To: design team. Subject: walking humanoid robot for a research institute

The institute studies walking and two-handed work. It wants a full-size humanoid whose every joint its own software can command, and needs two a year.

**Motion.** 32 driven joints, as its control software expects: six in each leg, seven in each arm, three in the waist and three in the neck. The robot must climb stairs with 180 mm risers.

**Work.** Payload is 5 kg in each hand, carried while walking and lifted from table to shelf. Reach from shoulder to wrist is at least 650 mm.

**Size.** With its arms hanging it must pass an opening 800 mm wide and 2,200 mm high. Mass is 62.5 kg with battery.

**Sensing.** It must see people all round, measure depth ahead, and measure force and torque under each foot. It is often switched on while hanging in a random posture, and must then know every joint's angle without moving.

**Supply.** 48 V on board, with half an hour of walking trials from one charge. The laboratory's lead brings 48 V at up to 20 A, and Ethernet.

**Site and safety.** It works indoors on a dry, level floor, under an overhead crane that carries a spreader bar and a safety rope. The robot is lifted by that crane and stays on the rope in every trial. An emergency stop to ISO 13850 must work from the robot and by radio, and must not drop a walking robot at once.

**Service.** Two research engineers look after it. They must be able to exchange a joint's drive or a worn sole without returning the robot.

**Cost.** Aim for 180,000 euros a robot in parts and shop work. No larger series will follow to pay for tooling.

Processes and suppliers are open.

**Design reasoning**

**What a stair and two full hands ask of the joints**

1. **Load.** The limit is 62.5 kg plus 10 kg of payload. I size for 80 kg, 785 N, to leave room for growth. With a 410 mm thigh and a 420 mm shank, a 180 mm riser bends the leading knee 77°. The knee then lies about 260 mm ahead of the ankle, so one leg needs 785 × 0.26 = 204 N m.

2. **Proportions.** Shoulders 496 mm apart make the robot about 625 mm wide over the shoulder balls. The crown stands at 1,987 mm. The arm is 355 + 386 = 741 mm from shoulder to wrist.

**Where a gear turns the joint, and where a screw pushes it**

3. **Two kinds of drive.** Fifteen axes get hollow rotary units with strain wave gears: hip yaw and roll, shoulders, elbows, wrist rolls and waist yaw. The large unit gives 0.74 N m × 100 × 0.7 = 52 N m rated and 135 N m peak. It can't climb the stair: even its size 20 gear bears only 191 N m. A bigger gear would put its mass at the knee. Hip pitch, knee, ankle and two waist axes therefore use ten ball screw actuators.

4. **Turning nut.** The motor surrounds a 12 × 2 screw, which is itself the rod. A motor behind the screw would add at least its 37 mm stator to a unit that has only 273 mm between its pins with the knee straight. Force is 2π × 0.9 N m × 0.9 / 0.002 m = 2,545 N rated.

5. **Knee and hip pitch.** The knee's lever is 60 mm straight, 85 mm half bent and 62 mm at 88°. On the stair it is 71 mm, for 181 N m rated and about 415 N m peak against 204 N m. Hip pitch has 91 mm standing, for 232 N m. A trunk with payload of about 55 kg, leaning 30° with its centre 0.45 m up, needs 121 N m.

6. **Ankle and waist in pairs.** Two actuators on a cross share pitch and roll, so both work when one axis needs it. Rotary units would put 96 mm housings at the fastest end of the leg; these sit in the calf. The ankle is rated 91 N m in pitch, with 300 at peak. Standing on the toe pads of one foot needs 785 × 0.123 = 97 N m, so it is for moments only. The waist gives 154 N m in pitch and 97 in roll.

7. **Hip roll.** On one leg the body hangs up to 110 mm beside the hip: 785 × 0.11 = 86 N m. With each leg loaded half the time, walking averages 86 × √0.5 = 61 N m, over the 52 for which a 100:1 gear would be rated here. So hip roll has the second shoulder axis's 160:1 gears: 64 N m rated and 167 at peak, but 131° a second, not 210. That rating is the gear's, which wears by the cube of its load: 86 × ∛0.5 = 68 N m, over its 64. A stronger gear, or a gait that keeps the body closer to the hip, must be settled before release. Single steps are covered; long walks must be tested for heat and gear wear, and long one-legged stands are out.

**An elbow that stays slim**

8. **Chain drive.** A small unit at the hinge would make the elbow 74 mm deep; the hinge alone is 36. The unit lies across the upper arm, 128 mm higher, and drives through a 05B-1 chain on two 13-tooth sprockets. Peak is 34 N m, so the chain pulls 34 / 0.0167 = 2.0 kN against 5 kN breaking load. A break drops the load, so the usual margin of about 7 is missed: a stronger chain is still to be worked out, with larger sprockets and a wider slot.

9. **What that costs.** With the forearm level, 5 kg needs 49 N × 0.456 m = 22 N m, and about 29 with the forearm's weight. The rated torque is 7.5. The large unit would hold it, but is 88 mm long: from its output, 17 mm behind the arm's axis, it would end 71 mm on the other side, outside a wall at about 57. The small one lifts through level for moments only; the upper arm must be widened, and the drivers in it moved, for the large one, capped at 34 N m.

10. **Wrist and neck.** Two bought 495 N actuators in each forearm move the wrist: 14 N m rated in pitch, against 49 × 0.07 = 3.4 for the payload. Three bought servos move the neck; 1.6 N m holds 2.7 kg centred 60 mm off an axis.

**Structure for two robots a year**

11. **Castings.** Pelvis, torso, hip yokes, thighs, shanks and arm shells are A356 aluminium, cast in printed sand moulds without patterns. A thigh milled from solid would start as a 28 kg block (152 × 140 × 479 mm). Walls are 4 mm in thigh and shank and mostly 3.5 elsewhere; only seats, forks and holes are machined. Thigh, shank and forearm serve both sides.

12. **Milled and turned parts.** Hip cradles, feet, milled forks and shoulder brackets are 7075-T6, where screws and pins load small sections. Nut sleeves, rotor shafts and sprockets are 42CrMo4. Eleven large rotary units, thirteen with the new elbow drives, share one set of drawings, which serves the cost aim.

13. **Covers.** PA12, sintered and painted, mostly 2.5 mm thick. Two sets a year never pay for a mould.

**Seeing, feeling and stopping**

14. **Sensors.** A 103 mm laser scanner forms the neck, under a cap on three 8 mm struts. A stereo and an infrared camera look ahead. A six-axis sensor sits above each foot. Rotary units read their output angle, linear units have encoders that count without supply, and the wrist actuators have absolute stroke sensors.

15. **Supply and cables.** The battery holds 48 V × 10 Ah = 480 Wh. Five fused trunks run from driver to driver; the 5.5 mm leg trunk passes the 9 mm bore of the hip units. A brake resistor takes returned energy from 56 V on.

16. **Stop without brakes.** Button and radio trip one relay. The robot crouches, and 2 s later the motor supply opens. Brakes would add mass at every joint; instead the drivers short the windings and the joints sink slowly onto the rope.

**Making**
- Sand cast, X-ray the shanks, then mill and bore the seats: pelvis, torso, limbs.
- Turn: unit housings, flanges, covers, shafts, actuator tubes.
- Mill: cradles, feet, forks, crosses, links, motor boxes.
- Laser cut: spine plate, sensor deck, pad holders, soles; bend the neck roll bracket.
- Sinter and paint: covers and hands.
- Buy: motors, gears, screws, bearings, sensors, battery, computers, the lead's step-up charger, the ropes' shock absorbers.

**Assembly and service**
- Build and test rotary and linear units on the bench.
- Bolt yaw units, yokes and roll units to the pelvis; build each leg aside and bolt its cradle on.
- Fit the waist yaw unit, electrics and waist column to the torso, lower it onto the waist cross and pin in the waist actuators.
- Fit shoulders, arms, scanner, neck and head.
- Draw cables through the shafts before fitting the plugs at one end; then zero the joints and close the covers.
- A worn sole pad comes off with one screw. A ball screw actuator comes out by its pins, a rotary unit by its bolt circles; the wrist actuators and the first drive of each shoulder don't yet.

**Check against the brief**
- Not yet in the model below: the larger elbow drive and the stronger chain, with the wider upper arm that they need, the paddles' hooks, screws for the shoulder collars, pull-out threads in the wrist actuators' pins, sensors for the scanner's gaps, and the wider mount for the ropes. All hold up release.
- 32 driven joints: met (15 + 10 + 4 + 3). The computers reach every driver and servo by RS-485; commanding them from the institute's software is to be tried.
- 180 mm risers: knee range (77° of 88°) and static torque (204 of 415 N m) suffice, for moments on one leg; climbing to be tested.
- 5 kg a hand: the elbow carries it with the forearm within about 15° of plumb; long walks with it overload the hip roll gears until gear or gait changes, and are then to be tested for heat and gear wear. Lifting through level works for moments; holding it there is missed. A fully stretched arm also exceeds the shoulder's rated torque: 49 × 0.811 = 40 N m plus its own weight, against 52. Whether 160:1 gears (64 N m) in the first shoulder axis would hold it must be calculated. The hands are paddles that can't grip, so a load must be strapped on or pressed between both; that is to be tested. Pressed loads can slip, so a sure hold is missed: each paddle needs a deep hook, 70 mm from the wrist, for loads with handles. Its shape and its root on the hollow paddle are still to be worked out, and whether it keeps such loads as the forearm rises must be tried.
- Reach: met, 741 mm against 650.
- Opening: met, about 625 × 1,987 mm in 800 × 2,200.
- 62.5 kg: missed. I estimate 70 kg, still to be weighed; the joints are sized for it. The larger elbow drives add more, so the loads must be summed again; can the institute accept that?
- View all round: missed in about 8° behind each strut, and behind the neck's cables and the ropes. At 4 m a strut's gap is 4 × 0.14 = 0.56 m wide and can hide a person, so further sensors must cover the gaps. Depth ahead: met by the stereo camera. Foot forces: the six-axis sensors measure them, but their range isn't chosen yet; it must cover at least 785 N and 97 N m, and the shocks of landing.
- Angles at switch-on: met for 29 joints by the encoders and stroke sensors chosen; to be tested for the neck's three servos.
- 48 V on board, charging and the lead's Ethernet: met. A full lithium battery of 48 V stands near 54 V, above the lead, so a step-up charger comes with the robot and stands in the lead, with Ethernet led past it. Charging at 5 A, it draws 54 × 5 / 0.9 = 300 W, or 6.3 A of the lead's 20. Half an hour allows 960 W on average; to be tested.
- Crane and rope: lifting is met, with two M8 eyes under the spreader bar at 785 / 2 = 393 N each; catching a fall is to be tested. The eyes are rated for a steady pull of 1.37 kN each, and for less at a slant, so each of the two ropes gets a shock absorber that yields at 0.9 kN; one made for people is too stiff. With 200 mm of travel the two catch a free drop of 250 mm: 785 × 0.25 / (1,800 − 785) = 0.19 m. The ropes rise close beside the ears, so on them the head can't use its full turn and tilt. That is a miss: the eyes stand 120 mm from the middle and the face reaches about 160, so a wider mount for the ropes has to be designed.
- Emergency stop: two-channel relay, delayed cut; conformity to be tested. But one contactor alone opens the motor supply, and it can weld shut: the performance level, at least c by ISO 13850, needs a calculation, and a second contactor in series if it falls short.
- Exchange on site: met for soles and ball screw actuators, by screws and pins; missed for the wrist actuators, whose small pins have no pull-out thread: one that such thin pins can bear is still to be worked out. A hollow drive also needs a cable plug refitted, and the first drive of each shoulder lies under a glued collar that must be cut free. So the exchange of that drive is missed: screws in place of the glue, and their seats, are still to be worked out.
- Two a year and 180,000 euros: not costed; quotes for parts and shop work must be summed before release. Pattern-free castings, shared units and sintered covers serve it.
- Weak spot: the shank's knee crank may hide a casting void. Voids differ between castings, so every shank is X-rayed before it is machined, and one with a void there is cast again.

design.py (build123d, millimetres) builds the pieces and their assembly, and ends with product, the parts list, where each made piece names the folder of its shop programs. Part 1 of 5:

FILE: design.py
"""A series-parallel hybrid humanoid with 32 driven axes. It faces -y, and its left is +x."""
import functools
import math
from bisect import bisect
from contextlib import contextmanager
from itertools import accumulate
from types import SimpleNamespace as Sizes

from build123d import *


# ---------------------------------------------------------------- skeleton, standing straight
ANKLE_Z, SHANK, THIGH = 100, 420, 410
HIP_X, HIP_Z, HIP_TILT = 110, ANKLE_Z + SHANK + THIGH, 15
WAIST_Y, WAIST_Z = 30, 1140
SHOULDER_X, SHOULDER_Y, SHOULDER_Z, SHOULDER_TILT = 248, -10, 1575, 14
UPPER_ARM, FOREARM, FOREARM_SEAM = 355, 386, 128
NECK_Z = 1800

POSE = {
    "left": dict(hip_roll=3, hip_pitch=17, knee=46, ankle_roll=0, ankle_pitch=-20,
                 shoulder_1=-1, shoulder_2=9, shoulder_3=5, elbow=17, wrist_roll=-18, wrist_pitch=6, wrist_yaw=0),
    "right": dict(hip_roll=-5, hip_pitch=16, knee=10, ankle_roll=5, ankle_pitch=12,
                  shoulder_1=-14, shoulder_2=14, shoulder_3=0, elbow=9, wrist_roll=-10, wrist_pitch=-8, wrist_yaw=0),
}

# ---------------------------------------------------------------- general
WALL, LEG_WALL = 3.5, 4  # of the castings
SKIN = 2.5  # of the printed covers
STOCK, CAST_ROOM = 1.5, 1  # on cast faces that are machined, and beside those that are not
EDGE = 0.4  # lead-in on turned edges and on the mouths of bores
SLIP, TIGHT = 0.04, 0.02  # play of a pilot or journal, and interference of a press fit
PILOT = 1.5  # depth of a centring recess
NIP = 0.15  # left open behind a ring that clamps a bearing's outer ring, so that the screws spring it onto one of the least width
DOWEL_D, DOWEL_LENGTH, DOWEL_OUT = 3, 8, 3  # the pins that clock a joint, and how far they stand out
DIAMOND_D = 2.98  # over the lands of a diamond pin's head, 3 e8
# Metric screws: pitch, clearance hole, head and key
METRIC = {2: (0.4, 2.4, 3.8, 1.5), 2.5: (0.45, 2.9, 4.5, 2), 3: (0.5, 3.4, 5.5, 2.5), 4: (0.7, 4.5, 7, 3),
          5: (0.8, 5.5, 8.5, 4), 6: (1, 6.6, 10, 5), 8: (1.25, 9, 13, 6), 10: (1.5, 11, 16, 8)}
WASHER_T, SUNK_HEAD = 1.6, 2.24  # a captive washer; a countersunk head, in diameters
BOARD_D, BOARD_HOLES, BOARD_BORE, BOARD_T = 62, 55, 12, 1.6  # the driver board of every motor
# Its keyed power sockets lie flat: XT60 for the trunk and MR30 for the motor. These are the places behind the plugs where the cores join to a cable
SOCKETS = {"in": (18.5, 16.5), "out": (-18.5, -16.5), "motor": (-15.5, 16), "encoders": (21, 0)}
BOARD_GAP, BOARD_LIFT = 15, 4  # between two stacked boards, and under a board on a unit


# ---------------------------------------------------------------- rotary units, inside
WAVE_HUB = 4.5  # by which a wave generator's hub stands out behind its circular spline
FLOAT = 0.8  # room for the wave spring behind a rotor's rear bearing
RETAINER_T, RETAINER_SCREW, CUP_SCREWS, DIAPHRAGM = 2, (2, 6), 8, 0.5
RING_SHIM = 0.2  # chosen at assembly 0.02 thicker than its gap, so that it nips the output bearing's inner ring


def rotary_sizes(**sizes):
    """Adds the stations along the axis: the output face is z = 0, and the unit lies below it."""
    u = Sizes(**sizes)
    u.z_ring = -u.nose - u.ring[2]
    u.z_plate = u.z_ring - u.plate
    u.z_boss = u.z_plate + u.sunk
    u.z_web = u.z_boss - u.gear_length
    u.z_fixed = u.z_web - WAVE_HUB - u.bearing[2]  # the rear faces of the rotor's two bearings, which lie partly inside the winding
    u.z_motor = u.z_web - 6
    u.z_rear = u.z_motor - u.motor.length - 2
    u.z_floating = u.z_rear + u.nest + FLOAT - u.bearing[2]
    u.z_cover = u.z_floating - FLOAT - 1
    u.z_rim = u.z_cover - 6.5
    u.z_board = u.z_rim - BOARD_LIFT
    u.z_mount = -u.nose - u.front_length
    u.retainer, u.retainer_pcd = u.bearing[1] + 11, u.bearing[1] + 4.5
    return u


MOTOR_70 = Sizes(tag="70", d=69, length=18, rotor=42, bore=30, stack=10, grams=(170, 45), name="70 x 10, 48 V 7 A, 0.74 N m, 2.3 N m peak, 3500 rpm")
MOTOR_60 = Sizes(tag="60", d=60, length=37, rotor=38, bore=30, stack=25, grams=(290, 80), name="60 x 25, 48 V 11 A, 0.9 N m, 2.8 N m peak, 5300 rpm")
MOTOR_50 = Sizes(tag="50", d=50, length=16, rotor=30, bore=22, stack=8, grams=(66, 21), name="50 x 8, 48 V 6 A, 0.3 N m, 1 N m peak, 8800 rpm")
MOTOR_38 = Sizes(tag="38", d=38, length=22, rotor=24, bore=18, stack=12, grams=(70, 15), name="38 x 12, 48 V 4.2 A, 0.23 N m, 0.76 N m peak, 8000 rpm")
# The large gear is a CSG-20-2A: 33.5 from the cup's boss to the end of the wave generator's hub, 21.5 to the circular spline, which is
# 7.5 wide; boss 32 x 3 with a bore of 16 H6. The small one is a flat CSD-14-2A, 11 long, its bore 11 H6, with boss and hub to order.
# Both have plain wave generators, bored to the shaft. Teeth and flexible bearings are left out
LARGE = rotary_sizes(
    tag="20", motor=MOTOR_70, flange=60, nose=10, clamp=3.5, ring=(50, 80, 13), ring_name="RB5013UU", ring_grams=270,
    plate=3.5, sunk=2, spigot=6, gear=70, gear_length=29, spline=7.5, spline_pcd=62, spline_screw=(3, 12), cup=52, boss=3, boss_d=32, pilot=16,
    wave_bore=15, gear_grams=280, bearing=(17, 26, 5), bearing_name="6803", nest=3.5,
    tube=(11, 9), front=96, front_length=20, rear=80, cover_pcd=74.5, rim=BOARD_D, bolts=6,
    out_pcd=38, out_screw=(6, 20), out_grip=8, dowel_r=25, flex_pcd=24, flex_screw=(5, 20), mount_pcd=88, mount_screw=(4, 30), ring_screw=(4, 12),
    mount_turn=30, out_turn=0, lead_turn=225)
SMALL = rotary_sizes(
    tag="14", motor=MOTOR_50, flange=40, nose=8, clamp=3, ring=(30, 55, 10), ring_name="RB3010UU", ring_grams=120,
    plate=3, sunk=0, spigot=2, gear=50, gear_length=11, spline=4.5, spline_pcd=43, spline_screw=(2.5, 8), cup=36, boss=2.5, boss_d=28, pilot=11,
    wave_bore=11, gear_grams=60, bearing=(12, 21, 5), bearing_name="6801", nest=3.5,
    tube=(8, 6.5), front=74, front_length=16, rear=60, cover_pcd=55, rim=49, bolts=4,
    out_pcd=17, out_screw=(4, 14), out_grip=6, dowel_r=16, flex_pcd=22, flex_screw=(3, 12), mount_pcd=67, mount_screw=(3, 25), ring_screw=(3, 10),
    mount_turn=45, out_turn=45, lead_turn=45)
STOUT = Sizes(**vars(LARGE) | dict(mount_screw=(4, 35)))  # the same unit on longer screws, where 500 N m tilt it: hips and waist
ENCODER_D, ENCODER_T, READER_D, READER_T = 30, 3, 44, 5.4
SHIM, GRIND = 0.1, 0.2  # a friction shim, and the stock on a diameter that is ground
SEAL_GRIP, SEAL_LIP = 0.3, 0.4  # by which a V-ring is stretched onto its tube, and by which its lip is pressed back

# ---------------------------------------------------------------- linear units, inside
# Spherical plain bearings: bore, outside, outer width, ball, sleeve, and width over ball and spacer sleeves, which are one piece
BALL_10, BALL_8, BALL_5 = (10, 19, 6, 16, 12.5, 20), (8, 16, 5, 13, 10, 16), (5, 14, 4, 10, 6.8, 10)
LEAD = 2
LONG = Sizes(
    tag="12", motor=MOTOR_60, screw=12, stud=8, nut=(24, 32), nose=(20, 8), nut_name="six circuits, 5.5 kN dynamic and 10 kN static",
    sleeve_bore=16, outlet=6, bearing=(20, 42, 16), bearing_name="3004", bearing_grams=90,
    lock=(32, 6), shoulder=25, ball=BALL_10, head=30, head_t=9, flats=27, tube=40, tube_bore=34, flange=5, collar=56, collar_length=43,
    tie_pcd=49, tie=(3, 55), box=66, box_r=14, box_length=72, roof=10, lid=4, lid_pcd=73, lid_screw=(3, 10), encoder=38,
    pin=10, eye=12, eye_t=14, shank=24, gap=4, guide=0)
SHORT = Sizes(
    tag="8", motor=MOTOR_50, screw=8, stud=6, nut=(16, 22), nose=(14, 6), nut_name="five circuits, 3.2 kN dynamic and 5 kN static",
    sleeve_bore=9, outlet=4, bearing=(15, 28, 10), bearing_name="3902", bearing_grams=25,
    lock=(21, 5), shoulder=18, ball=BALL_8, head=22, head_t=6, flats=13, tube=22, tube_bore=11, flange=8, collar=42, collar_length=15,
    tie_pcd=35, tie=(3, 30), box=54, box_r=14, box_length=33, roof=7, lid=3, lid_pcd=58, lid_screw=(2.5, 8), encoder=30,
    pin=8, eye=9, eye_t=10, shank=16, gap=1, guide=4)
SLIM = Sizes(**vars(SHORT) | dict(motor=MOTOR_38, box=44, box_r=8, box_length=39, lid_pcd=48, encoder=26))  # two pass each other at the ankle's full roll


def linear_sizes(kind, name, shortest, longest, tail):
    """Adds the stations along the axis, from the ball joint at z = 0 toward the rod."""
    a = Sizes(**vars(kind), name=name, shortest=shortest, longest=longest, tail=tail)
    a.z_lid = shortest - a.shank - a.gap - a.lid
    a.z_end = a.z_lid - PILOT - 0.5  # of the sleeve, its nut and its encoder
    a.z_box = a.z_lid - a.box_length
    a.z_collar = a.z_box - a.collar_length
    return a


THIGH_UNIT = linear_sizes(LONG, "Thigh", 272, 432, 33)
# These two stop about 2 or more beyond what their joints' ranges need: the rod eye on the wiper bush, and the guide shoes on rubber buffers
ANKLE_UNIT = linear_sizes(SLIM, "Ankle", 219, 333, 14.5)
WAIST_UNIT = linear_sizes(SHORT, "Waist", 195, 288, 14.5)
SHOE, SHOE_PLAY, GUIDE_SPAN = (7, 6.5, 5.5), 0.1, 20  # a guide shoe's length, width and thickness, its play in the slot, and the length of their pin
BUFFER = (3.5, 4)  # length and thickness
DUST_SLEEVE = (43, 70)  # round the tube of an ankle actuator: diameter and length
KEY_SLOT = (3, 2)  # width and depth of the crossed slots by which pronged keys turn a ball nut and hold its sleeve
LOCK_FLATS = 19  # of the slim lock nut
STOP_RING = (15, 5)  # on the tail of a screw without a guide pin: it meets the nut at the end of the stroke
WRIST_UNIT = Sizes(d=24, length=178, rod=8, pin=4, eye=5, eye_t=5, head=18, head_t=5, flats=11, ball=BALL_5, shortest=216, longest=271)

# ---------------------------------------------------------------- crosses and offset links
# The ears of a milled fork reach out to "outside", and hold a DIN 472 circlip: its size, thickness and width, and its groove's diameter
CROSS = Sizes(tag="10", pin=10, gap=16, ear=10, outside=28, ear_r=13, throat=32, long_pin=50, short_pin=20, bush=(10, 12, 10, 18), clip=(13, 1, 1.7, 13.6), shim_bore=7)
WRIST_CROSS = Sizes(tag="5", pin=5, gap=8, ear=5, outside=15, ear_r=7, throat=17, long_pin=26, short_pin=10, bush=(5, 7, 5, 11), clip=(8, 0.8, 1.1, 8.4), shim_bore=4)
PIN_FLOAT, END_SHIM, CLIP_PLAY = 0.2, 0.5, 0.1  # between a pin's end and the shim ring under its circlip; that ring's thickness; the circlip in its groove
# A stud: shoulder and its length, thread and its length, head and its height. Its link runs on two flanged bushes, between a thrust washer and the head
LINK = Sizes(tag="30", offset=30, stud=(12, 30, 10, 16, 18, 9), sunk=10, bush=(12, 14, 9, 20), washer=18, post=20, width=22, slot=17, head_r=8,
             pin=SHORT.pin, pin_length=22, eye_t=SHORT.eye_t)
WRIST_LINK = Sizes(tag="14", offset=14, stud=(6, 16, 5, 9.5, 10, 4.5), sunk=4, bush=(6, 8, 4, 12), washer=12, post=12, width=12, slot=7.5, head_r=4.4,
                   pin=WRIST_UNIT.pin, pin_length=12, eye_t=WRIST_UNIT.eye_t)
THRUST_T, FLANGE_T, LINK_PLAY = 1, 1, 0.1  # the thrust washer, a bush's flange, and the link's end play
ANKLE_BALL, ANKLE_STUD = (25, 22, 291), (40, 70, 0)  # from the ankle's centre
WAIST_BALL, WAIST_STUD = (26, 86, -194), (71, 91, 79)  # from the waist's centre
WRIST_BALL, WRIST_STUD = (19, 20, 241), (25, 28, -19)  # from the wrist's centre; y points outward


# ================================================================ lofted bodies
def outline_at(x, y0, y1, z0, z1, n, mid):
    """The outline across X at x: y0 to y1 wide at height mid, z0 to z1 high. n above and below: 2 an ellipse, 6 nearly square."""
    y, half, edges = (y0 + y1) / 2, (y1 - y0) / 2, []
    for high, power in zip((z1 - mid, z0 - mid), n):
        turns = [k * math.pi / 400 for k in range(401)]
        rise = [abs(math.sin(t)) ** (2 / power) if 0 < k < 400 else 0 for k, t in enumerate(turns)]
        fine = [Vector(x, y + half * math.copysign(abs(math.cos(t)) ** (2 / power), math.cos(t)), mid + high * r) for t, r in zip(turns, rise)]
        run = [0, *accumulate((b - a).length for a, b in zip(fine, fine[1:]))]
        spots = [(bisect(run, s := run[-1] * k / 12) - 1, s) for k in range(1, 12)]
        points = [fine[0], *(fine[i] + (fine[i + 1] - fine[i]) * ((s - run[i]) / (run[i + 1] - run[i])) for i, s in spots), fine[-1]]
        ways = [Vector(0, 0, way * high).normalized() * (run[-1] / 12) for way in (1, -1)]
        edges.append(Edge.make_spline(points, ways, parameters=list(range(13)), scale=False))
    return Wire(edges)


def rounded(s, depth, how):
    """Rows that close the end s over depth: a "dome", a "barrel" about Y, or "flat" with an edge of that radius."""
    x, y0, y1, z0, z1, n, mid = s
    y, out = (y0 + y1) / 2, []
    for f in (0.12, 0.2, 0.3, 0.4, 0.5, 0.6, 0.7, 0.8, 0.87, 0.93, 0.97, 0.99, 1):
        fy, fz = {"dome": (f, f), "barrel": (1, f), "flat": (1, 1)}[how]
        edge = abs(depth) * (1 - f) * (how == "flat")
        out.append((x + depth * (1 - math.sqrt(1 - f * f)), y + (y0 - y) * fy + edge, y + (y1 - y) * fy - edge, mid + (z0 - mid) * fz + edge, mid + (z1 - mid) * fz - edge, n, mid))
    return out


def even(rows):
    """Rows at even steps, on curves that pass through the given ones and never overshoot them: a loft through uneven sections bulges."""
    flat = [(*r[:5], *(r[5] if isinstance(r[5], tuple) else (r[5], r[5])), r[6]) for r in rows]
    steps = [math.hypot(b[0] - a[0], max(abs(v - u) for u, v in zip(a[1:5], b[1:5]))) for a, b in zip(flat, flat[1:])]
    rates = [[(v - u) / h for u, v in zip(a, b)] for a, b, h in zip(flat, flat[1:], steps)]
    slopes = [rates[0], *([2 * p * q / (p + q) if p * q > 0 else 0 for p, q in zip(a, b)] for a, b in zip(rates, rates[1:])), rates[-1]]
    out, count = [], min(max(round(sum(steps) / 15), 20), 40)
    for i in range(count):
        s, k = i * sum(steps) / (count - 1), 0
        while k < len(steps) - 1 and s > steps[k]:
            s, k = s - steps[k], k + 1
        t, h = s / steps[k], steps[k]
        r = [(1 + 2 * t) * (1 - t) ** 2 * a + t * (1 - t) ** 2 * h * p + t * t * (3 - 2 * t) * b + t * t * (t - 1) * h * q for a, b, p, q in zip(flat[k], flat[k + 1], slopes[k], slopes[k + 1])]
        out.append((*r[:5], (r[5], r[6]), r[7]))
    return out


def laid(rows, wall, start, end):
    """The rows of a body, or with wall of the room inside it, which runs 1 past an open end."""
    rows = [(*r[:5], r[5] if len(r) > 5 else 2.5, r[6] if len(r) > 6 else (r[3] + r[4]) / 2) for r in rows]
    if wall:
        slope = lambda k, i: (rows[min(k + 1, len(rows) - 1)][i] - rows[max(k - 1, 0)][i]) / (rows[min(k + 1, len(rows) - 1)][0] - rows[max(k - 1, 0)][0])
        rows = [(r[0], *(r[i] + wall * math.hypot(1, slope(k, i)) * (1 if i % 2 else -1) for i in range(1, 5)), *r[5:]) for k, r in enumerate(rows)]
    for way, how in ((1, start), (-1, end)):
        first, rest = (rows[0], rows[1:]) if way > 0 else (rows[-1], rows[-2::-1])
        first = (first[0] + way * (wall if how else -bool(wall)), *first[1:])
        rows = ((rounded(first, way * (how[0] - wall * (how[1] == "dome")), how[1]) if how else [first]) + rest)[::way]
    return even(rows)


def body(rows, wall=0.0, start=None, end=None, at=Plane.XY):
    """A smooth solid along X through rows (x, y0, y1, z0, z1, n). start, end: (depth, "dome", "barrel" or "flat") closes that end."""
    return Solid.make_loft([at * outline_at(*row) for row in laid(rows, wall, start, end)])


def limb(rows, wall=0.0, **ends):
    """A body that hangs down from the origin, through rows (depth, half width, front, back, n)."""
    return body([(s, -w, w, *rest) for s, w, *rest in rows], wall, at=Plane((0, 0, 0), (0, 0, -1), (0, 1, 0)), **ends)


def trunk(rows, wall=0.0, **ends):
    """An upright body through rows (height, half width, front, back, n)."""
    return body([(z, -w, w, *rest) for z, w, *rest in rows], wall, at=Plane((0, 0, 0), (0, 0, 1), (0, 1, 0)), **ends)


# ================================================================ sketches and features
SUB, CUT = Mode.SUBTRACT, Mode.INTERSECT
X, Y, Z = Vector(1, 0, 0), Vector(0, 1, 0), Vector(0, 0, 1)
SIDES = (1, -1)


def polar(r, degrees, u=0.0, v=0.0):
    return u + r * math.cos(math.radians(degrees)), v + r * math.sin(math.radians(degrees))


def disc(d, u=0, v=0):
    return Face(Wire.make_circle(d / 2, Plane((u, v, 0))))


def oval(width, height, u=0, v=0, lean=0):
    return Pos(u, v) * Rot(Z=lean) * Face(Wire([Edge.make_ellipse(width / 2, height / 2)]))


def outline(*corners):
    """A face through corners (u, v) or (u, v, radius)."""
    bends = []
    for k, (u, v, *r) in enumerate(corners):
        p = Vector(u, v)
        a, b = ((Vector(*corners[(k + step) % len(corners)][:2]) - p).normalized() for step in (-1, 1))
        half, r = math.radians(a.get_angle(b)) / 2, r[0] if r else 0
        bends.append((p + a * (r / math.tan(half)), p + (a + b).normalized() * (r / math.sin(half) - r), p + b * (r / math.tan(half))) if r else (p, p, p))
    edges = []
    for (a, m, b), following in zip(bends, bends[1:] + bends[:1]):
        edges += [Edge.make_three_point_arc(a, m, b)] if (a - b).length > 1e-6 else []
        edges += [Edge.make_line(b, following[0])] if (following[0] - b).length > 1e-6 else []
    return Face(Wire(edges))


def rect(u0, u1, v0, v1, r=0):
    return outline((u0, v0, r), (u1, v0, r), (u1, v1, r), (u0, v1, r))


def twin(*half):
    """A face that is symmetric about u = 0, from the corners of its right half."""
    return outline(*half, *((-u, *rest) for u, *rest in reversed(half) if u))


def hull(*circles):
    """The face that a belt round the circles (u, v, radius) encloses."""
    if sum(a[0] * b[1] - a[1] * b[0] for a, b in zip(circles, circles[1:] + circles[:1])) < 0:
        circles = circles[::-1]
    pairs = list(zip(circles, circles[1:] + circles[:1]))
    normals = [math.degrees(math.atan2(b[1] - a[1], b[0] - a[0]) - math.acos((a[2] - b[2]) / math.dist(a[:2], b[:2]))) for a, b in pairs]
    edges = []
    for k, (a, b) in enumerate(pairs):
        first, last = normals[k - 1], normals[k]
        edges.append(Edge.make_three_point_arc(*(polar(a[2], t, *a[:2]) for t in (first, first + (last - first) % 360 / 2, last))))
        edges.append(Edge.make_line(polar(a[2], last, *a[:2]), polar(b[2], last, *b[:2])))
    return Face(Wire(edges))


def slabs(plane, way, faces, spans, mode):
    """Extrudes each face of the plane over each span along way."""
    faces = faces if isinstance(faces, list) else [faces]
    add([Solid.extrude(Pos(way * a) * (plane * face), way * (b - a)) for face in faces for a, b in spans], mode=mode)


def across(faces, *spans, mode=Mode.ADD):
    """Extrudes a side view (y, z) along X."""
    slabs(Plane.YZ, X, faces, spans, mode)


def fore(faces, *spans, mode=Mode.ADD):
    """Extrudes a front view (x, z) along Y."""
    slabs(Plane.XZ, Y, faces, spans, mode)


def upward(faces, *spans, mode=Mode.ADD):
    """Extrudes a plan (x, y) along Z."""
    slabs(Plane.XY, Z, faces, spans, mode)


def pair(a, b):
    """A span and its mirror image."""
    return (a, b), (-b, -a)


def turned(*corners, edge=EDGE):
    """Revolves the half section through corners (diameter, z) about Z, with a chamfer on each square outer edge."""
    points = [Vector(d / 2, z) for d, z in corners]
    sense = sum(a.cross(b).Z for a, b in zip(points, points[1:] + points[:1]))
    broken = []
    for k, p in enumerate(points):
        a, b = points[k - 1] - p, points[(k + 1) % len(points)] - p
        square = abs(a.dot(b)) < 1e-6 and b.cross(a).Z * sense > 0
        broken += [p + a.normalized() * edge, p + b.normalized() * edge] if edge and p.X and square and min(a.length, b.length) > 2.4 * edge else [p]
    revolve(Plane.XZ * Face(Wire.make_polygon(broken)), Axis.Z)


def spot(x, y, z, way=Z):
    """A place whose z points along way; its x stays the piece's x, or is the piece's y on a side face."""
    return Plane((x, y, z), Y if abs(way.X) > 0.9 else X - way * way.X, way).location


def circle_of(pcd, count, z=0.0, turn=0, on=Location(), down=False):
    """Places on a bolt circle."""
    return [on * Pos(*polar(pcd / 2, turn + k * 360 / count), z) * Rot(X=180 * down) for k in range(count)]


def lifted(places, height):
    return [place * Pos(Z=height) for place in places]


def rod(d, z0, z1):
    return Solid.make_cylinder(d / 2, z1 - z0, Plane((0, 0, z0)))


def cored(places, d, z0, z1, mode=SUB):
    """A round hole or, added, a boss along the z of each place."""
    add([place * rod(d, z0, z1) for place in places], mode=mode)


CUTS = []  # the machined features of the pieces built so far, in their order


def machined(part, kind, places, tool, **sizes):
    CUTS.append(Sizes(before=part.part, kind=kind, places=places, **sizes))
    add([place * tool for place in places], mode=SUB)


def drill_bit(*steps):
    """The room that drills leave: steps (diameter, z) from the top down, and a point of 140 degrees."""
    (d, z), (_, top) = steps[-1], steps[0]
    corners = [(0, 0, top), *((d / 2, 0, z) for d, z in steps), (0, 0, z - d / 2 * math.tan(math.radians(20)))]
    return Solid.revolve(Face(Wire.make_polygon(corners)), 360, Axis.Z)


def drill(part, places, d, depth, flat=False):
    machined(part, "drill", places, rod(d, -depth, 0.5) if flat else drill_bit((d, 0.5), (d, -depth)), d=d, depth=depth, flat=flat)


def clearance(part, places, size, depth):
    drill(part, places, METRIC[size][1], depth + 0.5)


def ream(part, places, size, depth, blind=False, press=True, lead=False):
    """For a pin or bush of that size, pressed in with 0.02, or with 0.03 from size 10 on."""
    d = size - press * TIGHT * (1.5 if size >= 10 else 1)
    tool = drill_bit((d, 0.5), (d, -depth - 1.2)) if blind else rod(d, -depth - 0.5, 0.5)
    machined(part, "ream", places, tool, d=d, depth=depth)
    if lead:
        lead_in(part, places, d)


def tap(part, places, size, depth, pitch=None):
    """A thread of that depth, over a core hole that is 1.6 pitches deeper."""
    pitch = pitch or METRIC[size][0]
    core, bottom = size - pitch, depth + 1.6 * pitch
    machined(part, "tap", places, drill_bit((size, 0.5), (size, -depth), (core, -depth), (core, -bottom)), d=size, pitch=pitch, depth=depth, bottom=bottom)


def seat(part, places, d, height, fit=False):
    """A round, flat-bottomed seat with its floor at each place; a fit is finished with the boring head."""
    machined(part, "seat", places, rod(d, 0, height), d=d, height=height, fit=fit)


def lead_in(part, places, d, size=EDGE):
    """A chamfer or countersink on the mouth of a bore, which lies at each place."""
    machined(part, "chamfer", places, Pos(Z=-size - EDGE) * Solid.make_cone(d / 2 - EDGE, d / 2 + size + 0.1, size + EDGE + 0.1), d=d, size=size)


def dowel_holes(part, places, press):
    """The hole that a dowel is pressed into, or the one that slips over it."""
    ream(part, places, DOWEL_D + TIGHT * (not press), DOWEL_LENGTH - DOWEL_OUT if press else DOWEL_OUT, blind=True, press=press)


def pocket(part, place, face, height):
    """A milled pocket or slot with its floor at the place."""
    machined(part, "pocket", [place], Solid.extrude(face, Z * height), face=face, height=height)


def groove(part, places, d, width):
    """A groove in a bore, with its lower flank at each place."""
    machined(part, "groove", places, rod(d, 0, width), d=d, width=width)


def countersunk(part, places, size, depth):
    """The hole of a countersunk screw that lies flush."""
    clearance(part, places, size, depth)
    lead_in(part, places, METRIC[size][1], (size * SUNK_HEAD - METRIC[size][1]) / 2)


def crossed_slots(d, width):
    """Two slots right across an end face of that diameter."""
    return [hull((*polar(d / 2 + 1, turn), width / 2), (*polar(d / 2 + 1, turn + 180), width / 2)) for turn in (0, 90)]


def mount_dowel(u, face=Location()):
    """Between two of the screws that hold a unit; z points away from its output."""
    return face * Pos(*polar(u.mount_pcd / 2, u.mount_turn - 90 / u.bolts), u.z_mount) * Rot(X=180)


def flange_dowel(u, face=Location()):
    return face * Pos(*polar(u.dowel_r, u.out_turn + 180 / u.bolts))


def mount_holes(part, u, face, through=0):
    """The threads and the dowel hole round a unit's bore, and the bore's lead-in."""
    size, length = u.mount_screw
    tap(part, circle_of(u.mount_pcd, u.bolts, u.z_mount, u.mount_turn, face), size, max(through, length - u.clamp - u.front_length) + 3 * METRIC[size][0])
    dowel_holes(part, [mount_dowel(u, face) * Rot(X=180)], press=False)
    lead_in(part, [face * Pos(Z=u.z_mount)], u.rear)


def unit_seat(part, u, face, through=0):
    """The bore and bolt circle that take a rotary unit; face is the unit's output face. through: the thickness of a ring that is tapped right through."""
    mount = face * Pos(Z=u.z_mount)
    seat(part, [mount], u.front + 2, u.front_length + u.clamp + 3.5)
    seat(part, [mount * Pos(Z=-UNIT_BOSS - 1)], u.rear, UNIT_BOSS + 1, fit=True)
    mount_holes(part, u, face, through)


UNIT_BOSS = 12  # length of that bore


def flange_seat(part, u, face, depth=None):
    """The recess, screw holes, dowel hole and cable hole of a link on a unit's output face."""
    floor = face * Rot(X=180)
    seat(part, [floor], u.flange + SLIP, PILOT + STOCK + 1)
    lead_in(part, [floor * Pos(Z=PILOT)], u.flange + SLIP)
    clearance(part, circle_of(u.out_pcd, u.bolts, 0, u.out_turn, floor), u.out_screw[0], depth or u.out_grip)
    dowel_holes(part, [flange_dowel(u, face) * Rot(X=180)], press=False)
    drill(part, [floor], u.tube[1] + 1.5, (depth or u.out_grip) + 0.5)


def flange_heads(u, face, grip=None):
    """Where the heads of the output screws bear."""
    return circle_of(u.out_pcd, u.bolts, grip or u.out_grip, u.out_turn, face)


# ================================================================ standard and bought parts
def make_cap_screw(size, length):
    _, _, head, key = METRIC[size]
    with BuildPart() as screw:
        turned((0, -length), (size, -length), (size, 0), (head, 0), (head, size), (0, size), edge=0)
        upward(outline(*(polar(key / math.sqrt(3), 60 * k) for k in range(6))), (0.45 * size, size), mode=SUB)
    return screw.part


def make_countersunk_screw(size, length):
    """ISO 10642; the origin is the top of its head."""
    head = SUNK_HEAD * size
    with BuildPart() as screw:
        turned((0, -length), (size, -length), (size, (size - head) / 2), (head, 0), (0, 0), edge=0)
        upward(outline(*(polar(2 * size / 3 / math.sqrt(3), 60 * k) for k in range(6))), (-0.37 * size, 0), mode=SUB)
    return screw.part


def make_washer_screw(size, length, washer):
    """ISO 10644, with a captive washer; the origin is under the washer."""
    _, _, head, key = METRIC[size]
    with BuildPart() as screw:
        turned((0, WASHER_T - length), (size, WASHER_T - length), (size, 0), (washer, 0), (washer, WASHER_T), (head, WASHER_T), (head, WASHER_T + size), (0, WASHER_T + size), edge=0)
        upward(outline(*(polar(key / math.sqrt(3), 60 * k) for k in range(6))), (WASHER_T + 0.45 * size, WASHER_T + size), mode=SUB)
    return screw.part


def make_tapping_screw(size, length):
    with BuildPart() as screw:
        turned((0, -length), (0.2 * size, -length), (size, 0.8 * size - length), (size, 0), (1.9 * size, 0), (1.9 * size, 0.48 * size), (1.25 * size, 0.83 * size), (0, 0.83 * size), edge=0)
    return screw.part


def make_shoulder_screw(d, length, size, thread, head, height):
    """ISO 7379; the origin is the shoulder's end."""
    with BuildPart() as screw:
        turned((0, -thread), (size, -thread), (size, 0), (d - SLIP, 0), (d - SLIP, length), (head, length), (head, length + height), (0, length + height), edge=0)
        upward(outline(*(polar(0.29 * d, 60 * k) for k in range(6))), (length + 0.3 * d, length + d), mode=SUB)
    return screw.part


def make_pin(d, length):
    with BuildPart() as pin:
        turned((0, 0), (d, 0), (d, length), (0, length), edge=d / 10)
    return pin.part


def make_diamond_pin():
    """A dowel whose head is ground under its shank and relieved along y, so that it holds along x only."""
    with BuildPart() as pin:
        add(make_pin(DOWEL_D, DOWEL_LENGTH))
        upward(disc(2 * DOWEL_D) - (disc(DIAMOND_D) & twin((0, -1.1), (1.9, 0), (0, 1.1))), (DOWEL_LENGTH - DOWEL_OUT, DOWEL_LENGTH), mode=SUB)
    return pin.part


def make_ring(bore, outside, width, edge=0.0):
    """A bearing ring, bush, magnet ring, rotor, stator or spacer, standing on z = 0."""
    with BuildPart() as ring:
        turned((bore, 0), (outside, 0), (outside, width), (bore, width), edge=edge)
    return ring.part


def make_flanged_bush(d, outside, length, flange):
    """The flange lies on z = 0, and the sleeve below it."""
    end = FLANGE_T - length
    with BuildPart() as bush:
        turned((d + SLIP, FLANGE_T), (flange, FLANGE_T), (flange, 0), (outside, 0), (outside, end + 0.3), (outside - 0.6, end), (d + SLIP, end), edge=0)
    return bush.part


def make_circlip(size, thickness, width, outside):
    """DIN 472, as it lies in its groove; its eyes are left out."""
    with BuildPart() as clip:
        upward(disc(outside) - disc(outside - 2 * width) - rect(0, size, -size / 8, size / 8), (0, thickness))
    return clip.part


def make_ball_ring(ball):
    _, outside, width, sphere, _, _ = ball
    with BuildPart() as ring:
        Cylinder(outside / 2, width)
        Sphere(sphere / 2 + SLIP / 2, mode=SUB)
    return ring.part


def make_ball(ball):
    bore, _, _, sphere, sleeve, width = ball
    with BuildPart() as inner:
        Sphere(sphere / 2)
        Cylinder(sleeve / 2, width)
        Cylinder(bore / 2, width, mode=SUB)
    return inner.part


def make_driver_board():
    with BuildPart() as board:
        upward(disc(BOARD_D), (0, BOARD_T))
        cored([Location()], BOARD_BORE, 0, BOARD_T)
        cored(circle_of(BOARD_HOLES, 2), 2.7, 0, BOARD_T)
    return board.part


# ================================================================ rotary unit, inside
def make_unit_housing(u):
    """The rotor's front bearing lies against a lip in the hub of the web, and the winding round that hub."""
    outside, stator, race, top = u.ring[1], u.motor.d, u.bearing[1] + TIGHT / 2, -u.nose - NIP
    lip, recess, hub = u.z_fixed - 1, u.z_web - RETAINER_T - NIP, disc(u.retainer - 2)
    with BuildPart() as housing:
        turned((outside, top), (u.front, top), (u.front, u.z_mount), (u.rear - SLIP, u.z_mount), (u.rear - SLIP, u.z_rear),
               (stator + SLIP, u.z_rear), (stator + SLIP, lip), (race - 3, lip), (race - 3, u.z_fixed), (race, u.z_fixed),
               (race, recess), (u.retainer + 0.4, recess), (u.retainer + 0.4, u.z_web),
               (u.gear + SLIP, u.z_web), (u.gear + SLIP, u.z_ring), (outside, u.z_ring))
        pocket(housing, spot(0, 0, u.z_motor - 1, -Z), disc(stator + SLIP) - hub, u.z_motor - lip)
        pocket(housing, spot(0, 0, u.z_motor, -Z), disc(stator - 2) - hub, 1.5)
        tap(housing, circle_of(u.retainer_pcd, 4, recess), RETAINER_SCREW[0], RETAINER_SCREW[1] - RETAINER_T + 0.5)
        clearance(housing, circle_of(u.mount_pcd, u.bolts, top, u.mount_turn), u.mount_screw[0], u.front_length)
        tap(housing, circle_of(u.mount_pcd, u.bolts, top), u.ring_screw[0], u.ring_screw[1] - u.clamp + 1.5)
        dowel_holes(housing, [mount_dowel(u)], press=True)
        tap(housing, circle_of(u.spline_pcd, 2 * u.bolts, u.z_web), u.spline_screw[0], 7)
        tap(housing, circle_of(u.cover_pcd, 4, u.z_rear, 0, down=True), 2.5, 7)
    return housing.part


def make_clamp_ring(u):
    """Holds the output bearing's outer ring: by screws of its own, and between them by those that hold the unit. Their heads lie in notches."""
    size, bore = u.mount_screw[0], (u.ring[0] + u.ring[1]) / 2 + 2
    with BuildPart() as ring:
        turned((u.flange + 0.6, u.clamp + size), (u.front, u.clamp + size), (u.front, 0), (bore, 0), (bore, 1), (u.flange + 0.6, 1))
        seat(ring, circle_of(u.mount_pcd, 2 * u.bolts, u.clamp), u.front - u.mount_pcd + 1, size + 0.5)
        clearance(ring, circle_of(u.mount_pcd, 2 * u.bolts, down=True), size, u.clamp)
    return ring.part


def make_bearing_retainer(u):
    """Clamps the outer ring of the rotor's front bearing, which takes the gear's thrust both ways; z = 0 is flush with the web."""
    race = u.bearing[1]
    with BuildPart() as retainer:
        turned((race - 3, 0), (u.retainer, 0), (u.retainer, -RETAINER_T), (race - SLIP, -RETAINER_T), (race - SLIP, -WAVE_HUB), (race - 3, -WAVE_HUB), edge=0.2)
        countersunk(retainer, circle_of(u.retainer_pcd, 4), RETAINER_SCREW[0], RETAINER_T)
    return retainer.part


def cup_screws(u, z=0.0, **how):
    """The screws through the flexspline's boss, between those of the output."""
    return circle_of(u.flex_pcd, CUP_SCREWS, z, 180 / CUP_SCREWS, **how)


def make_output_flange(u):
    """Its spigot, turned in one chucking with the bearing's seat, centres the flexspline within 0.01."""
    hub_end, spigot, tip = u.z_ring + u.spigot + SHIM, u.pilot - TIGHT, u.z_boss - u.boss + DIAPHRAGM
    with BuildPart() as flange:
        turned((u.tube[0], -SHIM), (u.flange, -SHIM), (u.flange, -u.nose), (u.ring[0], -u.nose), (u.ring[0], hub_end), (spigot, hub_end), (spigot, tip), (u.tube[0], tip))
        tap(flange, circle_of(u.out_pcd, u.bolts, -SHIM, u.out_turn), u.out_screw[0], u.out_screw[1] - u.out_grip + 1.5)
        tap(flange, cup_screws(u, hub_end, down=True), u.flex_screw[0], 2 * u.flex_screw[0] + 1)
        dowel_holes(flange, [flange_dowel(u) * Pos(Z=-SHIM)], press=True)
    return flange.part


def make_clamp_plate(u):
    """Lies solid between flange and flexspline, so that the screws' whole preload is on the friction shims. Its rim holds the output bearing."""
    top, rim, bore = u.plate + u.spigot, u.plate - RING_SHIM, u.pilot + 0.2
    recess = [(u.boss_d + 5, SHIM), (u.boss_d + 5, SHIM + u.sunk)] if u.sunk else []
    with BuildPart() as plate:
        turned((bore, top), (u.ring[0] - SLIP, top), (u.ring[0] - SLIP, rim), (u.flange - 2, rim), (u.flange - 2, SHIM), *recess, (bore, SHIM + u.sunk))
        clearance(plate, cup_screws(u, top), u.flex_screw[0], top - u.sunk)
    return plate.part


def make_shim(bore, outside, screws_at, screw, *dowels):
    with BuildPart() as shim:
        upward(disc(outside) - disc(bore), (0, SHIM))
        cored(screws_at, METRIC[screw][1], 0, SHIM)
        for place in dowels:
            cored([place], DOWEL_D + 0.4, 0, SHIM)
    return shim.part


def make_rotor_shaft(u):
    """The wave generator and the bearings are pressed on ground seats, and the generator's hub clamps the front bearing to the collar.
    Rotor and encoder ring are bonded on. The rear bearing's outer ring floats."""
    bore, hub, collar, tail = u.tube[0] + 1, u.motor.bore - SLIP, u.bearing[0] + 2.5, u.bearing[0] - SLIP
    nose, journal, top, step = u.wave_bore + 1.5 * TIGHT, u.bearing[0] + TIGHT / 2, u.z_web + u.spline, u.z_web - WAVE_HUB - 0.3
    front, rear = ((u.z_rear + u.z_motor + s * u.motor.stack) / 2 for s in SIDES)
    shoulder, end = u.z_floating + u.bearing[2], u.z_cover - 0.5 - ENCODER_T
    with BuildPart() as shaft:
        turned((bore, top), (nose + GRIND, top), (nose + GRIND, step), (journal + GRIND, step), (journal + GRIND, u.z_fixed), (collar, u.z_fixed), (collar, front),
               (hub, front), (hub, rear), (collar, rear), (collar, shoulder), (journal + GRIND, shoulder), (journal + GRIND, u.z_cover),
               (tail, u.z_cover - 0.4), (tail, end), (bore, end), edge=0.3)
        for d, low, high in ((nose, step, top), (journal, u.z_fixed, step), (journal, u.z_cover - 0.4, shoulder)):
            machined(shaft, "ground", [Pos(Z=low)], rod(d + 1, 0, high - low) - rod(d, 0, high - low), d=d, length=high - low)
    return shaft.part


def lead_hole(u, z):
    return Pos(*polar(max(u.motor.d / 2 - 2, READER_D / 2 + 1.6), u.lead_turn), z)


def make_end_cover(u):
    race, face, mouth = u.bearing[1] + TIGHT / 2, u.z_rear + FLOAT, u.z_floating + u.bearing[2]
    hub = [(u.bearing[1] + 6, mouth), (u.bearing[1] + 6, face)]
    with BuildPart() as cover:
        turned((race, mouth), *hub, (u.motor.d, face), (u.motor.d, u.z_rear), (u.rear - 0.2, u.z_rear), (u.rear - 0.2, u.z_rear - 4),
               (u.rim, u.z_rear - 4), (u.rim, u.z_rim), (READER_D + SLIP, u.z_rim), (READER_D + SLIP, u.z_cover - 1), (READER_D - 4, u.z_cover - 1), (READER_D - 4, u.z_cover),
               (race - 3, u.z_cover), (race - 3, u.z_floating - FLOAT), (race, u.z_floating - FLOAT))
        clearance(cover, circle_of(u.cover_pcd, 4, u.z_rear - 4, down=True), 2.5, 4)
        if u.rim == BOARD_D:
            tap(cover, circle_of(BOARD_HOLES, 2, u.z_rim, down=True), 2.5, 5)
        drill(cover, [lead_hole(u, face)], 5, u.z_rear - u.z_board + 2)
    return cover.part


def make_return_tube(u):
    with BuildPart() as tube:
        turned((u.tube[1], -1), (u.tube[0] + TIGHT, -1), (u.tube[0] + TIGHT, u.z_cover - 7.5), (u.tube[1], u.z_cover - 7.5), edge=0)
    return tube.part


def make_circular_spline(u):
    with BuildPart() as spline:
        turned((u.cup + 0.2, 0), (u.gear, 0), (u.gear, u.spline), (u.cup + 0.2, u.spline))
        cored(circle_of(u.spline_pcd, 2 * u.bolts), METRIC[u.spline_screw[0]][1], 0, u.spline)
    return spline.part


def make_flexspline(u):
    with BuildPart() as cup:
        turned((u.pilot, 0), (u.boss_d, 0), (u.boss_d, DIAPHRAGM - u.boss), (u.cup, DIAPHRAGM - u.boss), (u.cup, 0.5 - u.gear_length),
               (u.cup - 2, 0.5 - u.gear_length), (u.cup - 2, -u.boss), (u.pilot, -u.boss), edge=0)
        cored(cup_screws(u), METRIC[u.flex_screw[0]][1], -u.boss, 0)
    return cup.part


def make_wave_generator(u):
    """z = 0 is the circular spline's seat."""
    hub, cam = u.bearing[0] + 2.5, u.cup - 2.1
    with BuildPart() as generator:
        turned((u.wave_bore, -WAVE_HUB), (hub, -WAVE_HUB), (hub, 0.5), (cam, 0.5), (cam, u.spline), (u.wave_bore, u.spline), edge=0.3)
    return generator.part


# ================================================================ linear unit, inside
def make_tail_tube(a):
    """Takes the retracted screw, and carries the thrust to the ball joint in its end."""
    tip, z_flange, race, floor = a.ball[1] / 2 + 4, a.z_collar - a.flange, a.bearing[1], a.tail - 0.5 if a.guide else a.flats + 13
    with BuildPart() as tube:
        swell = [(a.head, a.flats + 2), (a.tube, a.flats + 16)] if a.tube > a.head else []
        recess = a.z_collar + 1.5 - a.lock[1]
        mouth = [(a.lock[0] + 3, a.z_collar + 2), (a.lock[0] + 3, recess), (a.tube_bore, recess)] if a.guide else [(a.tube_bore, a.z_collar + 2)]
        turned((0, -tip), (a.head / 2, -tip), (a.head, a.head / 4 - tip), *swell, (a.tube, z_flange), (a.collar, z_flange), (a.collar, a.z_collar),
               (race - SLIP, a.z_collar), (race - SLIP, a.z_collar + 2), *mouth, (a.tube_bore, floor), (0, floor))
        machined(tube, "centre", [Pos(Z=-tip)], Solid.make_cone(2 * math.tan(math.radians(30)), 0, 2), depth=2)
        clearance(tube, circle_of(a.tie_pcd, 4, a.z_collar, 45), a.tie[0], a.flange)
        for s in SIDES:
            pocket(tube, spot(s * a.head_t / 2, 0, 0, X * s), rect(-a.head, a.head, *sorted((s * a.flats, -s * (tip + 8))), 5), a.head / 2)
        seat(tube, [spot(-a.head_t / 2 - 0.5, 0, 0, X)], a.ball[1] - TIGHT, a.head_t + 1, fit=True)
        lead_in(tube, [spot(a.head_t / 2, 0, 0, X)], a.ball[1] - TIGHT)
        if not a.guide:
            drill(tube, [Pos(Z=floor)], STOP_RING[0] + 3, floor - a.tail + 2, flat=True)
            for way in (X, -X, Y, -Y):  # four flats along it
                pocket(tube, Plane(way * (a.tube / 2 - 1), Z, way).location, rect(a.flats + 4, z_flange - 6, -14, 14, 7), 2)
        else:  # the guide shoes' slots, which run out into the flats
            r = (SHOE[1] + SHOE_PLAY) / 2
            for s in SIDES:
                pocket(tube, spot(s * a.head_t / 2, 0, 0, X * s), hull((0, s * a.flats, r), (0, s * (buffer_at(a) + BUFFER[0] - r), r)), a.collar / 2)
    return tube.part


def make_dust_sleeve(a):
    """Covers the motor's half of the greased guide slots, and the tie screws; z = 0 lies on the tube's flange."""
    outside, length = DUST_SLEEVE
    bore = a.tube + 0.1
    with BuildPart() as sleeve:
        turned((outside - 2, 0), (outside, 0), (outside, 5 - length), (outside - 10, -length), (bore, -length), (bore, 3 - length), (outside - 8, 3 - length), (outside - 2, 6 - length), edge=0.2)
    return sleeve.part


def buffer_at(a):
    """Where the guide shoes' front faces end their stroke."""
    return a.tail + SHOE[0] + a.longest - a.shortest


def make_guide_shoe():
    """Takes the motor's torque from the pin to the slot's greased flank, with 2 MPa at most; z = 0 is its outer face."""
    length, width, thickness = SHOE
    with BuildPart() as shoe:
        upward(rect(-width / 2, width / 2, -length / 2, length / 2, 0.5), (-thickness, 0))
        ream(shoe, [Location()], SHORT.guide, thickness, lead=True)
    return shoe.part


def make_stop_buffer():
    """Fills the round end of a slot; its face is y = 0."""
    r = (SHOE[1] + SHOE_PLAY) / 2
    with BuildPart() as buffer:
        upward(disc(2 * r, 0, BUFFER[0] - r) & rect(-r - 1, r + 1, 0, 2 * r), (0, BUFFER[1]))
    return buffer.part


def make_bearing_collar(a):
    race, length = a.bearing[1], a.collar_length + PILOT
    with BuildPart() as collar:
        turned((race, NIP), (a.collar - SLIP, NIP), (a.collar - SLIP, length), (race - 5, length), (race - 5, a.bearing[2] + 2), (race, a.bearing[2] + 2))
        drill(collar, circle_of(a.tie_pcd, 4, NIP, 45, down=True), a.tie[0] + 1, length + 0.5)
    return collar.part


def lead_outlet(a):
    """Between the stator's end and the encoder reader."""
    return spot(a.box / 2, 0, a.roof + 1 + a.motor.length + a.outlet / 2, X)


def make_motor_box(a):
    half = a.box / 2
    with BuildPart() as box:
        upward(rect(-half, half, -half, half, a.box_r), (0, a.box_length))
        seat(box, [Pos(Z=a.roof + 1)], a.motor.d + SLIP, a.box_length - a.roof, fit=True)
        seat(box, [Pos(Z=a.roof)], a.motor.d - 2, 1.5)
        lead_in(box, [Pos(Z=a.box_length)], a.motor.d + SLIP)
        tap(box, circle_of(a.lid_pcd, 4, a.box_length, 45), a.lid_screw[0], a.lid_screw[1] - a.lid + 1)
        seat(box, [spot(0, 0, PILOT, -Z)], a.collar, PILOT + 0.5)
        seat(box, [spot(0, 0, a.roof + 0.5, -Z)], a.shoulder + 3, a.roof)
        tap(box, circle_of(a.tie_pcd, 4, PILOT, 45, down=True), a.tie[0], a.roof)
        drill(box, [lead_outlet(a)], a.outlet, 4)
        if not a.guide:  # the line down the outer face of the thigh's boxes
            pocket(box, spot(0.5 - half, 0, 0, -X), hull((0, 2, 1), (0, -a.box_length - 2, 1)), 1)
    return box.part

def make_box_lid(a):
    half = a.box / 2
    with BuildPart() as lid:
        upward(rect(-half, half, -half, half, a.box_r), (0, a.lid))
        upward(disc(a.motor.d), (-PILOT, 0))
        clearance(lid, circle_of(a.lid_pcd, 4, 0, 45, down=True), a.lid_screw[0], a.lid)
        ream(lid, [spot(0, 0, -PILOT, -Z)], a.screw + 2, a.lid + PILOT, press=False)
        lead_in(lid, [Pos(Z=a.lid)], a.screw + 2)
    return lid.part


def make_nut_sleeve(a):
    """The motor's hollow shaft, with the ball nut screwed into its end; z = 0 is the bearing's outer face. A key in its slotted tail holds it
    while ball nut and lock nut are tightened: with 27 N m on the size 12 screw and 10 on the size 8, which preloads them past the peak thrust."""
    journal, hub = a.bearing[0], a.motor.bore - SLIP
    z_hub, end = a.collar_length + a.roof - 1, a.z_end - a.z_collar - 2
    z_nut, (nose, nose_length) = end - a.nut[1], a.nose
    shoulder = [(a.shoulder, a.bearing[2]), (a.shoulder, z_hub), (hub, z_hub)] if a.shoulder < hub else [(hub, a.bearing[2])]
    with BuildPart() as sleeve:
        turned((a.sleeve_bore, -a.lock[1]), (journal, -a.lock[1]), (journal, a.bearing[2]), *shoulder, (hub, end),
               (a.nut[0] + SLIP, end), (a.nut[0] + SLIP, z_nut), (nose - 1, z_nut), (nose - 1, z_nut - nose_length - 3.5), (a.sleeve_bore, z_nut - nose_length - 3.5))
        machined(sleeve, "thread", [Pos(Z=z_nut)], rod(nose, -nose_length - 1.5, 0), d=nose, pitch=1, depth=nose_length + 1.5)
        for slot in crossed_slots(journal, KEY_SLOT[0]):
            pocket(sleeve, spot(0, 0, KEY_SLOT[1] - a.lock[1], -Z), slot, KEY_SLOT[1] + 0.5)
    return sleeve.part


def make_slim_lock_nut(a):
    """Spins inside the tube's spigot, where a standard nut has no room."""
    size, (outside, width) = a.bearing[0], a.lock
    with BuildPart() as nut:
        turned((size - 1, 0), (outside, 0), (outside, width), (size - 1, width))
        machined(nut, "thread", [Pos(Z=width)], rod(size, -width, 0), d=size, pitch=1, depth=width + 2)
        for s in SIDES:
            pocket(nut, spot(0, 0, width - 2, -Z), rect(*sorted((s * LOCK_FLATS / 2, s * outside)), -outside / 2, outside / 2), width)
    return nut.part


def make_slotted_lock_nut(a):
    """DIN 981; its chamfered face, on top, touches the bearing's inner ring only."""
    size, (outside, width) = a.bearing[0], a.lock
    with BuildPart() as nut:
        turned((size, 0), (outside, 0), (outside, width - 1.7), (outside - 6, width), (size, width), edge=0.3)
        upward([Rot(Z=90 * k) * rect(outside / 2 - 2, outside, -2, 2) for k in range(4)], (0, width), mode=SUB)
    return nut.part


def make_rod_eye(a):
    neck = a.eye_t / 2 + 1
    with BuildPart() as eye:
        across(outline((-a.eye, a.eye, a.eye), (-a.eye, -a.eye / 2, 6), (-neck, -a.shank), (neck, -a.shank), (a.eye, -a.eye / 2, 6), (a.eye, a.eye, a.eye)), (-a.eye_t / 2, a.eye_t / 2))
        ream(eye, [spot(a.eye_t / 2, 0, 0, X)], a.pin + 2, a.eye_t, lead=True)
        tap(eye, [spot(0, 0, -a.shank, -Z)], a.stud, stud_length(a) + 1.5)
    return eye.part


def stud_length(a):
    return a.shank / 2 - 2


def make_ball_screw(a):
    """Machined ends; z = 0 is the shoulder under the rod eye."""
    tail = a.tail + a.shank - a.shortest
    end = [(a.screw, tail)] if a.guide else [(a.stud, tail), (a.stud, tail + STOP_RING[1]), (a.screw, tail + STOP_RING[1])]
    with BuildPart() as screw:
        turned((0, tail), *end, (a.screw, 0), (a.stud, 0), (a.stud, stud_length(a)), (0, stud_length(a)), edge=0)
        if a.guide:
            cored([spot(0, 0, tail + SHOE[0] / 2, X)], a.guide, -a.screw, a.screw)
    return screw.part


def make_ball_nut(a):
    with BuildPart() as nut:
        turned((a.screw + SLIP, -a.nose[1]), (a.nose[0], -a.nose[1]), (a.nose[0], 0), (a.nut[0], 0), (a.nut[0], a.nut[1]), (a.screw + SLIP, a.nut[1]))
        upward(crossed_slots(a.nut[0], KEY_SLOT[0]), (a.nut[1] - KEY_SLOT[1], a.nut[1]), mode=SUB)
    return nut.part


def make_wrist_actuator_case():
    a = WRIST_UNIT
    with BuildPart() as case:
        turned((0, a.flats), (14, a.flats), (a.d, a.flats + 8), (a.d, a.length - 30), (14, a.length - 24), (14, a.length), (a.rod + SLIP, a.length), (a.rod + SLIP, 110), (0, 110), edge=0)
        across(hull((0, 0, a.head / 2), (0, a.flats, 5)), (-a.head_t / 2, a.head_t / 2))
        across(disc(a.ball[1]), (-a.head_t, a.head_t), mode=SUB)
    return case.part


def make_wrist_actuator_rod():
    a = WRIST_UNIT
    with BuildPart() as pushrod:
        upward(disc(a.rod), (110 - a.shortest, -14))
        across(hull((0, 0, a.eye), (0, -15, 2.5)), (-a.eye_t / 2, a.eye_t / 2))
        across(disc(a.pin + SLIP), (-a.eye_t, a.eye_t), mode=SUB)
    return pushrod.part


# ================================================================ crosses and offset links
def make_cross(c):
    half = c.gap - 1.1
    with BuildPart() as cross:
        Box(2 * half, 2 * half, 2 * c.pin)
        fillet(cross.edges().filter_by(Axis.Z), c.pin / 2.5)
        ream(cross, [spot(half, 0, 0, X)], c.pin, 2 * half)
        ream(cross, [spot(0, half, 0, Y)], c.pin, 2 * half)
        lead_in(cross, [spot(*(way * half), way) for way in (X, -X, Y, -Y)], c.pin - TIGHT)
    return cross.part


def stud_reach(k):
    """From the face that carries a stud to the middle of its link."""
    return (k.stud[1] - k.sunk + THRUST_T) / 2


def link_half(k):
    """Half the link's length along its stud, between the bushes' flanges."""
    return stud_reach(k) - THRUST_T - FLANGE_T - LINK_PLAY / 2


def post_thickness(k):
    """The sunk shoulder and a little over a diameter of thread; a thicker post would meet the shank at full roll."""
    return k.sunk + k.stud[2] + 2


def stud_holes(part, k, faces):
    """A stud's shoulder is sunk in a bore, which takes its bending."""
    seat(part, lifted(faces, -k.sunk), k.stud[0], k.sunk + 0.5, fit=k is LINK)
    lead_in(part, faces, k.stud[0])
    tap(part, lifted(faces, -k.sunk), k.stud[2], k.stud[3] + 0.4 * k.stud[2])


def make_offset_link(k):
    """Swings on a stud along Y at the origin, and takes the rod's eye on a pin along X."""
    half, side, gap = link_half(k), k.width / 2, k.eye_t / 2 + 0.2
    with BuildPart() as link:
        fore(outline((-side, -side, side), (side, -side, side), (side, 2 * k.offset), (gap, 2 * k.offset), (gap, k.slot, gap / 2),
                     (-gap, k.slot, gap / 2), (-gap, 2 * k.offset), (-side, 2 * k.offset)), (-half, half))
        across(hull((0, k.offset, k.head_r), *((s * (half - 2), z, 2) for s, z in ((1, side), (1, -k.offset), (-1, -k.offset), (-1, side)))), (-side, side), mode=CUT)
        ream(link, [spot(0, half, 0, Y)], k.bush[1], 2 * half)
        lead_in(link, [spot(0, s * half, 0, Y * s) for s in SIDES], k.bush[1] - 1.5 * TIGHT)
        ream(link, [spot(side, 0, k.offset, X)], k.pin, k.width, lead=True)
    return link.part


# ================================================================ leg
HIP_YAW_FACE, HIP_ROLL_FACE = 100, 32  # output faces, from the hip's centre
HIP_CRANK, HIP_ANCHOR = (82, -79), (46, -372)  # ends of the hip actuator (y, z), from the hip's centre
KNEE_ANCHOR, KNEE_CRANK = (-68, -78), (-61, 59)  # ends of the knee actuator, from the hip and from the knee
JOINT_BEARING = (20, 37, 9)  # 6904
HIP_HALF, KNEE_HALF = 63, 44  # from the leg's middle to the bearings' outer faces
CAP_D, CAP_T, CAP_PCD, CAP_REACH, CAP_SPIGOT, CAP_SCREWS = 60, 3, 48, 10.5, 25, 8
LUG_R, CRANK_HALF, ANCHOR_HALF = 13, 17, 20
KNEE_CHEEK, ANKLE_LUGS = 12, 16  # the thickness of the shank's cheeks at the knee, and from an ankle ball to its lugs' outer faces
SHIN_BACK = 1  # the ankle's actuators swing to within 3 of it
THIGH_BOARDS, THIGH_BOARD_Y, SHANK_BOARD = (165, 255), -2, (-25, -212)
THIGH_WAYS = [(18, spot(-40, 2, -98)), (16, spot(-32, 4, -336, -Z))]  # for the cables, through the ribs
SENSOR_D, SENSOR_T, SENSOR_PCD, FORK_T = 58, 20, 48, 8
SENSOR_Z = -CROSS.throat - FORK_T - SENSOR_T
PAD_SPAN, PAD_Y, PAD_T, SOLE_T = (80, 200), -23, 4, 10
AMPLIFIER, AMPLIFIER_AT, AMPLIFIER_LUG = (34, 44, 11), Pos(0, -79, PAD_T - ANKLE_Z + 4), 2.5  # on the floor of the instep's pocket
TOE_SCREWS, TOE_SCREW = [Pos(s * 12, -33) for s in SIDES], (5, 8, 15)  # from the amplifier's middle; size, length and washer
PADS = [Pos(a * PAD_SPAN[0] / 2, PAD_Y + b * PAD_SPAN[1] / 2, PAD_T - ANKLE_Z) for a in SIDES for b in SIDES]  # on the sole
